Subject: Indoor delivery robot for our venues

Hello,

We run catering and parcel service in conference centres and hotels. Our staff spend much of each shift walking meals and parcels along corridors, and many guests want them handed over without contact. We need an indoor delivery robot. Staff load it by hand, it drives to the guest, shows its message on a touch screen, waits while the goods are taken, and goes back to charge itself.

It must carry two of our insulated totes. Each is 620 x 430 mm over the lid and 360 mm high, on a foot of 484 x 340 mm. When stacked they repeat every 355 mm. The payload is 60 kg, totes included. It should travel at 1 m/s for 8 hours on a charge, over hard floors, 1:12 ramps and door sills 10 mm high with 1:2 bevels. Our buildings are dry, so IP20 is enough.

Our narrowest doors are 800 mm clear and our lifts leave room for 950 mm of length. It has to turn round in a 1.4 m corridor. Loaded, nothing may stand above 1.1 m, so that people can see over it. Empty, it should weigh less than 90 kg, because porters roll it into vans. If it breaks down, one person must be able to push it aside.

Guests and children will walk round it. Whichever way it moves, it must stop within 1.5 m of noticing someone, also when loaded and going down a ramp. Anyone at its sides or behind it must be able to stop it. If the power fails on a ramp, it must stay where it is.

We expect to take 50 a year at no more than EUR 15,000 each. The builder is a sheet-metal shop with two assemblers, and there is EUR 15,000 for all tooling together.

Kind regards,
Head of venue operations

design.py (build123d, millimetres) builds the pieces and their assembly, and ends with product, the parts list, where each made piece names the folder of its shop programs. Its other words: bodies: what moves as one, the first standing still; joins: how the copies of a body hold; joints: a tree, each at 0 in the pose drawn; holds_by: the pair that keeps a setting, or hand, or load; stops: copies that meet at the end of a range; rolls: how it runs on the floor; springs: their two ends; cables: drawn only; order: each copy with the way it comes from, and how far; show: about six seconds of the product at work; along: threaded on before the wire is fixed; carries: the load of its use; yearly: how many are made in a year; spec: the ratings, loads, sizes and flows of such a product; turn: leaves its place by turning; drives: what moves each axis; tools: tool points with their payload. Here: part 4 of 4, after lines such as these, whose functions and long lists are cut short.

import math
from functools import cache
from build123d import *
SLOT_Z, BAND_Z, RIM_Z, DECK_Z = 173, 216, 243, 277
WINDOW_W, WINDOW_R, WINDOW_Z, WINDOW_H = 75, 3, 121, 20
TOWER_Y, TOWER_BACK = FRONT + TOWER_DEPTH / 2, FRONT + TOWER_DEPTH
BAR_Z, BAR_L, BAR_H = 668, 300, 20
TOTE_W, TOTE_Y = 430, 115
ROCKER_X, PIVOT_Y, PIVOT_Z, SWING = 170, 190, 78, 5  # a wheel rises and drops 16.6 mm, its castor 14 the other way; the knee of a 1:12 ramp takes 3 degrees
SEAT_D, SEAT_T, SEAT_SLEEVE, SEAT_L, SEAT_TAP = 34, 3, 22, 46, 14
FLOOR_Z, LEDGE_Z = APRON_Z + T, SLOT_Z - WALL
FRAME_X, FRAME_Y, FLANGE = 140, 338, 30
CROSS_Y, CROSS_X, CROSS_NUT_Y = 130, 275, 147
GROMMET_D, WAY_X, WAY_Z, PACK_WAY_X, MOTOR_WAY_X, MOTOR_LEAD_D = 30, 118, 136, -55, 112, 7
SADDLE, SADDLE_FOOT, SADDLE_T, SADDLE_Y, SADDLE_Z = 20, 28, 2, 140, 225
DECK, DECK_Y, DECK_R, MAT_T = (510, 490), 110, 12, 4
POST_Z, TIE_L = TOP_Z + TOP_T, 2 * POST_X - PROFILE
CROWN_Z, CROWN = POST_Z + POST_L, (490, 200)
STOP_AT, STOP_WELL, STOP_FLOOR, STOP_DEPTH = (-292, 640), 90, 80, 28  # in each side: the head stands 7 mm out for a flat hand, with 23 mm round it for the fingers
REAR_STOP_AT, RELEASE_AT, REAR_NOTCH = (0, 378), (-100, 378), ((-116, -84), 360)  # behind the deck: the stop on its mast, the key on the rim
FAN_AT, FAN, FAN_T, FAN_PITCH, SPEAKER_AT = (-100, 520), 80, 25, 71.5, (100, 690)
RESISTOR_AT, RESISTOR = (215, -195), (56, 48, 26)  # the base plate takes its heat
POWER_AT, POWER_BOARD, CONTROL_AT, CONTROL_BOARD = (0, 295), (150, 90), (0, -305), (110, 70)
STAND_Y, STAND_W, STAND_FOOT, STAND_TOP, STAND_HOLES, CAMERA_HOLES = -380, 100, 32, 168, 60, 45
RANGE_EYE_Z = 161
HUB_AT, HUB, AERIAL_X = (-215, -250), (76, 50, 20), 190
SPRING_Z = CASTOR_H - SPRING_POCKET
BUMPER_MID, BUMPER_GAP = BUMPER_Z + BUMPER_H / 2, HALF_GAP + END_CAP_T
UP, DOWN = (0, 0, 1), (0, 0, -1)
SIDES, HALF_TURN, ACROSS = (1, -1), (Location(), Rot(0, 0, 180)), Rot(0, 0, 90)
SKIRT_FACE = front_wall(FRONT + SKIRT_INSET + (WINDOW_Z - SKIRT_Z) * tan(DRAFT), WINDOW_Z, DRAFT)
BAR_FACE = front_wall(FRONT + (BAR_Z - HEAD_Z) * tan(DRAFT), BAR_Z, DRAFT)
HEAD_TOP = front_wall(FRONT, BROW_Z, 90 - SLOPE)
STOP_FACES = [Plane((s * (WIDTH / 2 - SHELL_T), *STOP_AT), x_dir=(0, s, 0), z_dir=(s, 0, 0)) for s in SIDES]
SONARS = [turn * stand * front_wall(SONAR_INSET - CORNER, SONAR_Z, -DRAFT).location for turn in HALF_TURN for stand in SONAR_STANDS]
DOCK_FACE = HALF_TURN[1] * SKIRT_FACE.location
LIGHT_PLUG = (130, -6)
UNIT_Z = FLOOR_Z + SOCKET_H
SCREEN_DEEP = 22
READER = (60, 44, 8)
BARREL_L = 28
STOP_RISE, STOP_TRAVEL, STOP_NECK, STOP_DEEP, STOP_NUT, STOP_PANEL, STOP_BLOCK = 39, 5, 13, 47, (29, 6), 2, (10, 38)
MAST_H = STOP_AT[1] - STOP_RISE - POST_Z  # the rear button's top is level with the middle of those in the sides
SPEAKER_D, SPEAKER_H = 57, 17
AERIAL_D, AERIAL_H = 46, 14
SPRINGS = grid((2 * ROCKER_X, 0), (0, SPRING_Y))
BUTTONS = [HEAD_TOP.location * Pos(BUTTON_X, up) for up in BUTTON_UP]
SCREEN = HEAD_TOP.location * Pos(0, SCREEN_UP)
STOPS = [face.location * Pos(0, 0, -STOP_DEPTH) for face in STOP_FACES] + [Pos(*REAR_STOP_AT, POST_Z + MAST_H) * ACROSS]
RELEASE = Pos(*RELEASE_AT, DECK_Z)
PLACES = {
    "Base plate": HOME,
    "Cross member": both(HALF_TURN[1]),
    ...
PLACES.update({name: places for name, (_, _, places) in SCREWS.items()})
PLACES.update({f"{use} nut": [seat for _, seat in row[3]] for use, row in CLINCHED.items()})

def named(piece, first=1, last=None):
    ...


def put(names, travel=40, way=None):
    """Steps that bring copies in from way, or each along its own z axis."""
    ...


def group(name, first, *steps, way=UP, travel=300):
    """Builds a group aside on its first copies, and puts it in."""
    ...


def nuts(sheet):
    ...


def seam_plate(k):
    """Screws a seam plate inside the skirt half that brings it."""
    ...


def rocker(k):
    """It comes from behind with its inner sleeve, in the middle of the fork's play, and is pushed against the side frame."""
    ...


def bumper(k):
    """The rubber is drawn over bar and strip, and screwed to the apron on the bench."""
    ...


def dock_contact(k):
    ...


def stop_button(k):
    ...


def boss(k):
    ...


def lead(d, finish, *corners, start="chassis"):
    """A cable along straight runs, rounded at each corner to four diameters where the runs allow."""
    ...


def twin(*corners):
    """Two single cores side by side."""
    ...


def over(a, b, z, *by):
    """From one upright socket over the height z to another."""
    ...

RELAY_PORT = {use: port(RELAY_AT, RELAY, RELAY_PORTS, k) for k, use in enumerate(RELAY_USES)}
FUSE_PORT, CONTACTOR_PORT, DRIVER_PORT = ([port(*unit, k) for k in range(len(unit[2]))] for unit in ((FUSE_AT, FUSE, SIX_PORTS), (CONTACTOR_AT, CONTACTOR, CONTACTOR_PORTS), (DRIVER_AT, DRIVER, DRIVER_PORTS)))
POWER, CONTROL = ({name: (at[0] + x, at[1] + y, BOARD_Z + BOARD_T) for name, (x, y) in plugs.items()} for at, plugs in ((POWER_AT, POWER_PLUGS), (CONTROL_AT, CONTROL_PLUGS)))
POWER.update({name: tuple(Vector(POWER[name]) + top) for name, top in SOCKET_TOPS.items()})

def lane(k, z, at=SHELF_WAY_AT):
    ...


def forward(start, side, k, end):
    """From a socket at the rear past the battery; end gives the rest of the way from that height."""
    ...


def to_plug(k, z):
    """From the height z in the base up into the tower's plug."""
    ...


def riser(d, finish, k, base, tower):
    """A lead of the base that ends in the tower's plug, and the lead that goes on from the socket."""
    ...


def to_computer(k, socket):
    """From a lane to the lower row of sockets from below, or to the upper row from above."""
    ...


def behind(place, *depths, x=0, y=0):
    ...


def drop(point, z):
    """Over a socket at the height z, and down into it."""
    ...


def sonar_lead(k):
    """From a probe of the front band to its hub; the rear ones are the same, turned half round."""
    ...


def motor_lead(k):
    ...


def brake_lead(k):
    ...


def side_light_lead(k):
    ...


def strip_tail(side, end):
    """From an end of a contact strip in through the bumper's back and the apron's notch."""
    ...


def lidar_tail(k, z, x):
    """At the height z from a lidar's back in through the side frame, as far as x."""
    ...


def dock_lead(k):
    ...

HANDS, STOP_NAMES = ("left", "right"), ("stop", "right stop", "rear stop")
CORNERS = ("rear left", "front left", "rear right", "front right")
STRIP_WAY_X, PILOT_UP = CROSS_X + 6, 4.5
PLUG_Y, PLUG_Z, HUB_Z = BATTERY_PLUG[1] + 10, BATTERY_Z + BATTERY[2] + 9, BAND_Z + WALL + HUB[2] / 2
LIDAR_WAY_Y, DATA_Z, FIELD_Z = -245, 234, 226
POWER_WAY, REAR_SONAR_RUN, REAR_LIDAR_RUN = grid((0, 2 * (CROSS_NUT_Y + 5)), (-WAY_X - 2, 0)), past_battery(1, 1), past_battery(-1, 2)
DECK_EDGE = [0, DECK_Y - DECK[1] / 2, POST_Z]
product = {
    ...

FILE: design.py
    "stops": [{"joint": f"{hand} suspension", "at": at, "between": [f"Wheel carrier-{k}", f"Buffer-{k + upper}"]} for k, hand in enumerate(HANDS, 1) for at, upper in ((SWING, 0), (-SWING, 2))],
    "springs": [{"copy": f"Spring-{k}", "from": [f"{hand} carrier", [*at, SPRING_Z]], "to": ["chassis", [*at, LEDGE_Z - SEAT_T]]} for k, (hand, at) in enumerate(zip(HANDS, SPRINGS), 1)],
    "drives": [{"joint": f"{hand} wheel", "by": [f"Hub stator-{k}", f"Hub rotor-{k}"], "rated": 6, "peak": 18, "speed": 960, "brake": True} for k, hand in enumerate(HANDS, 1)],
    "rolls": {"along": [0, -1, 0], "wheels": [*[[f"{hand} wheel", f"Tyre-{k}"] for k, hand in enumerate(HANDS, 1)], *[[f"{corner} castor", f"Castor wheel-{k}"] for k, corner in enumerate(CORNERS, 1)]]},
    "tools": [{"on": "Deck mat-1", "at": [0, TOTE_Y, DECK_Z + MAT_T], "payload_kg": 60}],
    "carries": [{"on": ["Deck mat-1"], "newtons": 600}],
    # Rails
    #   25.2 V, 20 A: pack > 30 A fuse > contactor > motor driver > both hub motors (6 A rated, 18 A peak in the windings; the driver limits the pack's current).
    #     Each motor's lead carries its phases, encoder and thermistor. If the pack refuses charge, the driver's chopper holds the bus at 30.5 V: the brake resistor takes 465 W, and a loaded stop is 70 J.
    #   25.2 V, 5 A: 7.5 A branch of the fuse block > power board > its own fuse > main switch > converters, and a 4 A fuse > safety relay > both brakes, both lidars, contactor coil, precharge and the driver's logic input.
    #     That input feeds the encoders too, so the relay sees the wheels' speed while the contactor is open.
    #     Dock and charger give 5 A up to 29.4 V, 4.2 V a cell. Each charges the pack through its diode, the charge switch on the power board and a fuse; the rear lidar finds the dock.
    #     The control board reads the pack's voltage and its thermistor, and opens the charge switch half an hour after 28.9 V, above 29.4 V, and outside 0 to 45 C. Unpowered, it leaves it closed, so a flat pack charges.
    #   12 V, 3 A, fused 5 A: power board > tower plug > computer, which feeds screen, depth camera, card reader, fan, speaker, power button and light board through their leads.
    #   12 V, 1 A, fused 1.5 A: power board > control board (3.3 V on board) > sonar hubs on RS485, range sensor, and side lights behind a 0.5 A resettable fuse; CAN to the driver, RS485 to the computer.
    #   The pack holds 1008 Wh, of which 90 % are used. The electrics take 68 W, and rolling loaded at 1 m/s 39 W more: 8.5 h of unbroken driving.
    #   The frame is joined to neither pole, as on industrial trucks, so that one chafed lead shorts nothing.
    # Stop circuit: the safety relay reads both channels of the three stop buttons, both lidars' field outputs, the contact strips, the release key, Reset, the contactor's mirror contact, the driver's
    #   encoder outputs, the charging socket's pilots and the control board's docking request. The strips are in series, and the last ends in the resistor that the relay watches. Its safe outputs are the two brakes, the two
    #   torque-off channels, contactor and precharge. Its signal outputs pick the lidars' fields by speed and direction, call the driver's quick stop, and report "halted" and "tripped" to the control board.
    #   The brakes close by their springs whenever their supply fails: 2 x 10 N m is 231 N at the tyres, against 114 N that pull the loaded robot (140 kg) down a 1:12 ramp. They never close against the motors.
    #   Protective stop, from a lidar's field: the driver slows at 1.2 m/s2, and from 0.1 s on the relay watches that the speed falls by 1 m/s2 at least. At standstill it cuts the torque and closes the brakes.
    #     The contactor stays closed, and 2 s after the field is clear the robot goes on by itself.
    #   Emergency stop, from a button, a strip, a speed over 1.1 m/s or a missed ramp: torque, brakes and contactor are switched off together, and stay off until Reset. The brakes hold after 0.1 s.
    #   The robot travels at 1 m/s. From 1.1 m/s, loaded, an emergency stop takes 0.5 m on the level and 0.95 m down a 1:12 ramp. A protective stop takes 0.9 and 1.2 m at most, even if the driver ignores it; the field is 1.4 m long.
    #   The field shrinks with the speed to 0.15 m, and is never off. Only while the control board asks for docking does the rear field leave out the dock's width, and for as long the relay trips
    #     above 0.025 m/s: the robot creeps the last 0.15 m at 0.02 m/s. A strip then stops it in 2.7 mm (5.2 mm at twice the delay), of the 6 mm that the bumper still gives.
    #   Reset works only if the release key is at rest and the contactor's mirror contact, in its coil lead, shows it open. The relay then charges the driver through 18 ohms on the power board for 0.3 s, and closes the contactor.
    #   The charger's plug trips the relay as a stop button does, and Reset is refused until it is drawn, so the robot can't drive off on its lead. The release key still works.
    #   The release key springs back. It opens the brakes for pushing only while it is held, if it was turned at standstill with the contactor open and every stop button out; a stop button, a strip
    #     or 0.3 m/s closes them again. If the pack is flat, the charging socket feeds them.
    "cables": [
        lead(5, "red plastic", (PACK_WAY_X + 6, PLUG_Y, PLUG_Z), (PACK_WAY_X + 6, CROSS_NUT_Y + 5, PLUG_Z), *drop(FUSE_PORT[1], PLUG_Z)),
        lead(5, "black plastic", (PACK_WAY_X - 6, PLUG_Y, PLUG_Z), (PACK_WAY_X - 6, CROSS_NUT_Y + 5, PLUG_Z), *drop(FUSE_PORT[0], PLUG_Z)),
        lead(3, "white plastic", (PACK_WAY_X, PLUG_Y, PLUG_Z + 4), (PACK_WAY_X, CROSS_NUT_Y + 5, PLUG_Z + 4), *drop(POWER["thermistor"], PLUG_Z + 4)),
        lead(5, "red plastic", *over(FUSE_PORT[3], CONTACTOR_PORT[0], 112)),
        lead(5, "red plastic", *over(CONTACTOR_PORT[1], DRIVER_PORT[2], WAY_Z + 6, *POWER_WAY)),
        lead(5, "black plastic", *over(FUSE_PORT[2], DRIVER_PORT[3], WAY_Z - 4, *POWER_WAY)),
        lead(5, "black rubber", *over(FUSE_PORT[5], POWER["pack"], 92)),
        *[motor_lead(k) for k in (0, 1)],
        *[brake_lead(k) for k in (0, 1)],
        lead(5, "black rubber", *over((*RESISTOR_AT, UNIT_Z + RESISTOR[2]), DRIVER_PORT[6], 132)),
        lead(5, "black rubber", *over(POWER["safety"], RELAY_PORT["supply"], 120)),
        lead(3, "red plastic", *over(POWER["precharge"], CONTACTOR_PORT[3], 105)),
        lead(4, "black rubber", *over(RELAY_PORT["contactor"], CONTACTOR_PORT[2], 115)),
        lead(5, "yellow plastic", *forward(RELAY_PORT["driver"], 1, 3, lambda z: drop(DRIVER_PORT[5], z))),
        lead(3, "black rubber", *forward(RELAY_PORT["driver logic"], -1, 5, lambda z: drop(DRIVER_PORT[7], z))),
        lead(4, "yellow plastic", *forward(RELAY_PORT["control"], 1, 4, lambda z: drop(CONTROL["relay"], z))),
        lead(4, "yellow plastic", *forward(RELAY_PORT["front lidar"], 1, 6, lambda z: lidar_tail(0, FIELD_Z, FRAME_X - 10)[::-1])),
        lead(4, "yellow plastic", *lidar_tail(1, FIELD_Z, FRAME_X - 30), *drop(RELAY_PORT["rear lidar"], FIELD_Z)),
        lead(4, "yellow plastic", *behind(STOPS[2], STOP_DEEP, POST_Z + MAST_H - DATA_Z - 4, x=-STOP_BLOCK[0] / 2), (-50, POWER_AT[1], DATA_Z + 4), *drop(RELAY_PORT["rear stop"], 190)),
        lead(4, "yellow plastic", *behind(RELEASE, BARREL_L, BARREL_L + 18), (RELEASE_AT[0], POWER_AT[1], DATA_Z - 3), *drop(RELAY_PORT["release"], 175)),
        lead(4, "black rubber", *forward(POWER["control"], -1, 6, lambda z: drop(CONTROL["supply"], z))),
        lead(4, "violet plastic", *over(CONTROL["driver"], DRIVER_PORT[4], 90)),
        lead(4, "black rubber", *behind(PLACES["Main switch"][0], BARREL_L, BARREL_L + 20), *drop(POWER["switch"], WINDOW_Z)),
        lead(4, "black rubber", *behind(PLACES["Charging socket"][0], BARREL_L, BARREL_L + 20), *drop(POWER["charger"], WINDOW_Z)),
        lead(3, "yellow plastic", *behind(PLACES["Charging socket"][0], BARREL_L, BARREL_L + 20, y=PILOT_UP), *drop(RELAY_PORT["pilot"], WINDOW_Z + PILOT_UP)),
        *[dock_lead(k) for k in (0, 1)],
        *twin(*strip_tail(-1, -1), *strip_tail(-1, 1)[::-1]),
        *twin(*strip_tail(1, -1), (STRIP_WAY_X, CROSS_NUT_Y, BUMPER_MID), (STRIP_WAY_X, CROSS_NUT_Y, WAY_Z + 14), (FRAME_X - 10, CROSS_NUT_Y, WAY_Z + 14), *drop(RELAY_PORT["strips"], WAY_Z + 14)),
        *[side_light_lead(k) for k in (0, 1)],
        lead(3, "grey plastic", (0, STAND_Y, RANGE_EYE_Z - 1), (0, STAND_Y + 15, RANGE_EYE_Z - 1), *drop(CONTROL["range eye"], RANGE_EYE_Z - 1)),
        *[sonar_lead(k) for k in range(len(SONARS))],
        lead(4, "grey plastic", (HUB_AT[0], HUB_AT[1] + HUB[1] / 2, HUB_Z), (HUB_AT[0], -200, HUB_Z), (CONTROL["front sonar"][0], -200, HUB_Z), *drop(CONTROL["front sonar"], HUB_Z)),
        lead(4, "grey plastic", (-HUB_AT[0], -HUB_AT[1] - HUB[1] / 2, HUB_Z), (-HUB_AT[0], 200, HUB_Z), (REAR_SONAR_RUN[0][0], 200, HUB_Z), *REAR_SONAR_RUN, *drop(CONTROL["rear sonar"], SADDLE_Z)),
        # Tower harness: every lead between base and tower parts at the tower's plug, which a hand reaches through the hatch
        *riser(4, "black rubber", 0, [(0, STAND_Y, WINDOW_Z), (0, STAND_Y + 30, WINDOW_Z), *to_plug(0, WINDOW_Z)], to_computer(0, 0)),
        *riser(4, "blue plastic", 1, [*drop(CONTROL["computer"], 150)[::-1], *to_plug(1, 150)], to_computer(1, 2)),
        *riser(5, "black rubber", 2, forward(POWER["tower"], 1, 7, lambda z: to_plug(2, z)), to_computer(2, 4)),
        *riser(5, "green plastic", 6, [*lidar_tail(0, DATA_Z, FRAME_X - 10), *to_plug(6, DATA_Z)], to_computer(6, 1)),
        *riser(5, "green plastic", 4, [*lidar_tail(1, DATA_Z, -REAR_LIDAR_RUN[0][0]), *REAR_LIDAR_RUN, (-90, TOWER_Y + 4, DATA_Z), *to_plug(4, DATA_Z)], to_computer(4, 3)),
        *riser(5, "yellow plastic", 5, forward(RELAY_PORT["side stops"], 1, 2, lambda z: to_plug(5, z)), [lane(5, STOP_AT[1]), *behind(STOPS[0], STOP_DEEP + 35, STOP_DEEP, x=STOP_BLOCK[0] / 2)]),
        lead(5, "yellow plastic", *[behind(at, STOP_DEEP, x=-s * STOP_BLOCK[0] / 2)[0] for s, at in zip(SIDES, STOPS)]),
        *riser(4, "yellow plastic", 8, forward(RELAY_PORT["reset"], 1, 8, lambda z: to_plug(8, z)), [lane(8, 690), (-70, TOWER_Y, 745), (-70, TOWER_Y, 800), *behind(BUTTONS[1], BARREL_L + 20, BARREL_L)]),
        lead(3, "black rubber", *behind(BUTTONS[0], BARREL_L, BARREL_L + 25), (-70, TOWER_Y + 35, 805), (-70, TOWER_Y + 35, 735), lane(2, 700), *to_computer(2, 11)),
        lead(5, "black rubber", *behind(SCREEN, SCREEN_DEEP, SCREEN_DEEP + 80), lane(1, 700), *to_computer(1, 9)),
        lead(3, "black rubber", *behind(PLACES["Card reader"][0], READER[2], READER[2] + 20), lane(7, 812), *to_computer(7, 10)),
        lead(2.5, "black rubber", (AERIAL_X - AERIAL_D / 2, TOWER_Y, CROWN_Z + 10), lane(4, CROWN_Z + 10), *to_computer(4, 8)),
        lead(2.5, "black rubber", (AERIAL_D / 2 - AERIAL_X, TOWER_Y, CROWN_Z + 10), (-80, TOWER_Y - 20, CROWN_Z + 10), (-80, TOWER_Y - 20, 725), lane(0, 670), *to_computer(0, 5)),
        lead(4, "grey plastic", *behind(PLACES["Light board"][0], 0, 30, x=LIGHT_PLUG[0], y=LIGHT_PLUG[1]), lane(3, BAR_Z - 10), *to_computer(3, 6)),
        lead(4, "grey plastic", *behind(PLACES["Speaker"][0], -SPEAKER_H, -SPEAKER_H - 25), (SPEAKER_AT[0], lane(6, 0)[1], SPEAKER_AT[1]), lane(6, SPEAKER_AT[1]), *to_computer(6, 7)),
        lead(4, "grey plastic", *behind(PLACES["Fan"][0], -FAN_T / 2, x=FAN / 2), *behind(PLACES["Fan"][0], -FAN_T / 2, x=2 * FAN), *to_computer(0, 12)[1:]),
    ],
    "order": [
        # Chassis
        {"put": ["Base plate-1"]}, *nuts("Base plate-1"), *put(named("Standoff"), 20, DOWN),
        *put(named("Pivot lug"), 80), *[step for sheet in named("Cross member") + named("Side frame") for step in group(sheet.lower(), sheet, nuts(sheet))], *put(named("Castor bracket"), 300),
        *group("dock bracket", "Dock bracket-1", nuts("Dock bracket-1"), way=(0, 1, 0), travel=40),
        *put(named("Frame grommet") + named("Motor grommet"), 8, (0, 1, 0)), *put(named("Wire saddle"), 20), *put(named("Side light"), 20, DOWN),
        # Running gear: a rocker goes in from behind, through the cross member; its wheel comes from above
        *put(named("Buffer", 1, 2), 160),
        *rocker(1), *rocker(2), *put(named("Outer sleeve")), *put(named("Pivot screw"), 85), *put(named("Pivot nut"), 25),
        *[step for k in (1, 2) for step in put([f"Hub stator-{k}", f"Hub rotor-{k}", f"Hub brake-{k}", f"Brake disc-{k}", f"Tyre-{k}", *named("Hub bearing", 2 * k - 1, 2 * k)], 300, UP)],
        *put(named("Shaft cap"), 80), *put(named("Cap screw"), 80), *put(named("Castor foot"), 80, UP), *put(named("Foot screw"), 80), *put(named("Spring"), 100),
        *[step for k, hand in enumerate(HANDS, 1) for step in group(f"{hand} bridge", f"Post bridge-{k}", put(f"Spring seat-{k}", 10), put(f"Seat screw-{k}", 20), put(f"Buffer-{k + 2}", 10), travel=90)],
        *put(named("Bridge screw")),
        *[step for k in range(1, 5) for step in put([f"Castor {part}-{k}" for part in ("plate", "fork", "wheel")], 110, DOWN)],
        *[{"put": [screw], "path": [[0, 0, -26], [SIDES[k % 4 // 2] * 8, 0, -80]]} for k, screw in enumerate(named("Castor screw"))], *put(named("Castor nut")),
        # Electrics of the base
        *put("Battery tray-1", 260), *put("Battery pad-1", 260), *put("Battery-1", 260), *put("Battery strap-1", 260), *put(named("Strap screw"), 260),
        *put(["Motor driver-1", "Fuse block-1", "Contactor-1", "Safety relay-1", "Brake resistor-1", "Power board-1", "Control board-1"], 260), *put(named("Board screw")),
        *group("eyes", "Camera stand-1", put(["Depth camera-1", "Range sensor-1"]), put(named("Eye screw"))), *put(named("Unit screw"), 80),

        # Covers of the base
        *bumper(1), *bumper(2), *put(named("Apron screw")),
        *group("front skirt", "Front skirt-1", put("Window bezel-1", 20, -SKIRT_FACE.z_dir), put(["Camera window-1", "Range window-1"], 10), seam_plate(1), way=(0, -1, 0), travel=460),
        *group("rear skirt", "Rear skirt-1", dock_contact(1), dock_contact(2), put(["Main switch-1", "Charging socket-1"]), put(named("Contact nut")),
               put(named("Terminal spacer")), *[put([f"Terminal ring-{k}", f"Terminal sleeve-{k}"]) for k in (1, 2)], put(named("Terminal washer")), put(named("Terminal nut")),
               put(["Panel nut M22-1", "Panel nut M16-1"], 30, -DOCK_FACE.z_axis.direction), seam_plate(2), way=(0, 1, 0), travel=460),
        *put(named("Skirt screw") + named("Seam screw")[::2]), *put(named("Slot spacer")),
        *group("band", "Sensor band-1", put(named("Slot wall"), 20, DOWN), put(named("Slot liner"), 20, DOWN), put(named("Sonar sleeve"), 20), put(named("Sonar"), 20), put(named("Sonar hub")), travel=120),
        *put(named("Spacer screw"), 70),
        *[step for k in (1, 2) for step in group(
            f"lidar {k}", f"Lidar hanger-{k}", nuts(f"Lidar hanger-{k}"), put(named("Lidar washer", 3 * k - 2, 3 * k), 50, DOWN), put([f"Lidar-{k}", f"Lidar lamp-{k}"], 50, DOWN), put(named("Lidar screw", 3 * k - 2, 3 * k)), travel=110)],
        *put(named("Hanger screw")),
        # Tower
        *group("top plate", "Top plate-1", nuts("Top plate-1"), put("Tower socket-1", 25, DOWN), put("Socket nut-1", 20), put(named("Tower post")), put(named("Post screw", 1, 4)), travel=60),
        *put(named("Frame screw")), {"put": ["Tower plug-1"], "path": [[0, 0, -40], [0, -TOWER_Y, 0], [0, 0, 120]]},
        *group("rim", "Rim-1", put("Release key-1"), put("Panel nut M16-3", 30, DOWN), travel=580),
        *[step for k in (1, 2) for step in group(f"tie {k}", f"Tower tie-{k}", put(f"Hammer nut-{2 * k - 1}", 50, (1, 0, 0)), put(f"Hammer nut-{2 * k}", 50, (-1, 0, 0)), way=(0, SIDES[k - 1], 0), travel=50)],
        *put(named("Tie washer", 1, 4)), *put(named("Tie screw", 1, 4), 60),
        # Blocks, ribs and bosses are screwed to their mates first, and bonded to the covers there: each mate is their jig.
        *put(named("Cover block", 1, 4)), *put(named("Belt screw")), *put("Belt-1", 160, (0, -1, 0)), *put("Belt-2", 160, (0, 1, 0)),
        *group("lower shelf", "Shelf-1", nuts("Shelf-1"), put("Tower grommet-1", 10), travel=430), *put(named("Shelf screw", 1, 4)), *put("Computer-1", 80), *put(named("Computer screw"), 70),
        *[step for k in (3, 4) for step in group(f"tie {k}", f"Tower tie-{k}", put(f"Hammer nut-{2 * k - 1}", 50, (1, 0, 0)), put(f"Hammer nut-{2 * k}", 50, (-1, 0, 0)), way=(0, SIDES[k - 3], 0), travel=50)],
        *put(named("Tie washer", 5)), *put(named("Tie screw", 5), 60),
        *group("upper shelf", "Shelf-2", nuts("Shelf-2"), put("Tower grommet-2", 10), travel=210), *put(named("Shelf screw", 5)),
        *group("crown", "Crown plate-1", put("Tower grommet-3", 10), put(named("Aerial")), travel=40), *put(named("Post screw", 5)),
        *put(named("Cover block", 5)), *put(named("Block screw")),
        *group("shell", "Tower shell-1", *[put(f"Stop well-{k}", 20, -face.z_dir) + stop_button(k) for k, face in enumerate(STOP_FACES, 1)], way=(0, -1, 0), travel=220),
        *[step for k in (1, 2) for step in group(f"rib {k}", f"Head rib-{k}", put(named("Insert", 5 + 2 * k, 6 + 2 * k), 10), travel=40)], *put(named("Head screw"), 20),
        *group("head", "Head-1", put("Card reader-1", 30, -HEAD_TOP.z_dir), put("Light bar-1", 20, -BAR_FACE.z_dir),
               group("screen", "Screen-1", *map(boss, range(1, 5)), way=-HEAD_TOP.z_dir, travel=40), group("light", "Light board-1", boss(5), boss(6), way=-BAR_FACE.z_dir, travel=20),
               put(["Power button-1", "Reset button-1"]), put(["Panel nut M22-2", "Panel nut M16-2"], 30, -HEAD_TOP.z_dir), travel=200),
        *group("service cover", "Service cover-1", put(["Fan-1", "Speaker-1"]), put(named("Fan screw")), put(named("Fan nut"), 15), way=(0, 1, 0), travel=110), *put(named("Cover screw"), 20),
        # Deck and load
        *put("Hatch seal-1", 20), group("deck", "Cargo deck-1", put("Deck mat-1"))[0], {"put": ["@deck"], "turn": {"at": DECK_EDGE, "axis": [1, 0, 0], "angle": 8}, "path": [[0, 0, 15], [0, 60, 10], [0, 0, 60]]},
        *put(named("Deck screw")), *put(named("Tote rail")), *put(named("Rail screw")),
        *group("mast", "Stop mast-1", stop_button(3), travel=60), *put(named("Mast screw")),
        *[step for k in (1, 2) for step in put([f"Tote-{k}", f"Tote collar-{k}", f"Tote lid-{k}"], 60)],
    ],
    "show": [
        {"light": True, "seconds": 0.5},
        {"move": {"roll": 900}, "seconds": 2.4},
        {"move": {f"{corner} swivel": 180 for corner in CORNERS}, "seconds": 0.8},
        {"move": {"roll": 0}, "seconds": 2.4},
    ],
    "spec": {"size": [624, 854, None], "grams": 70000, "volts": 25.2, "watts": 107, "ip": 20, "run_hours": 8},
}
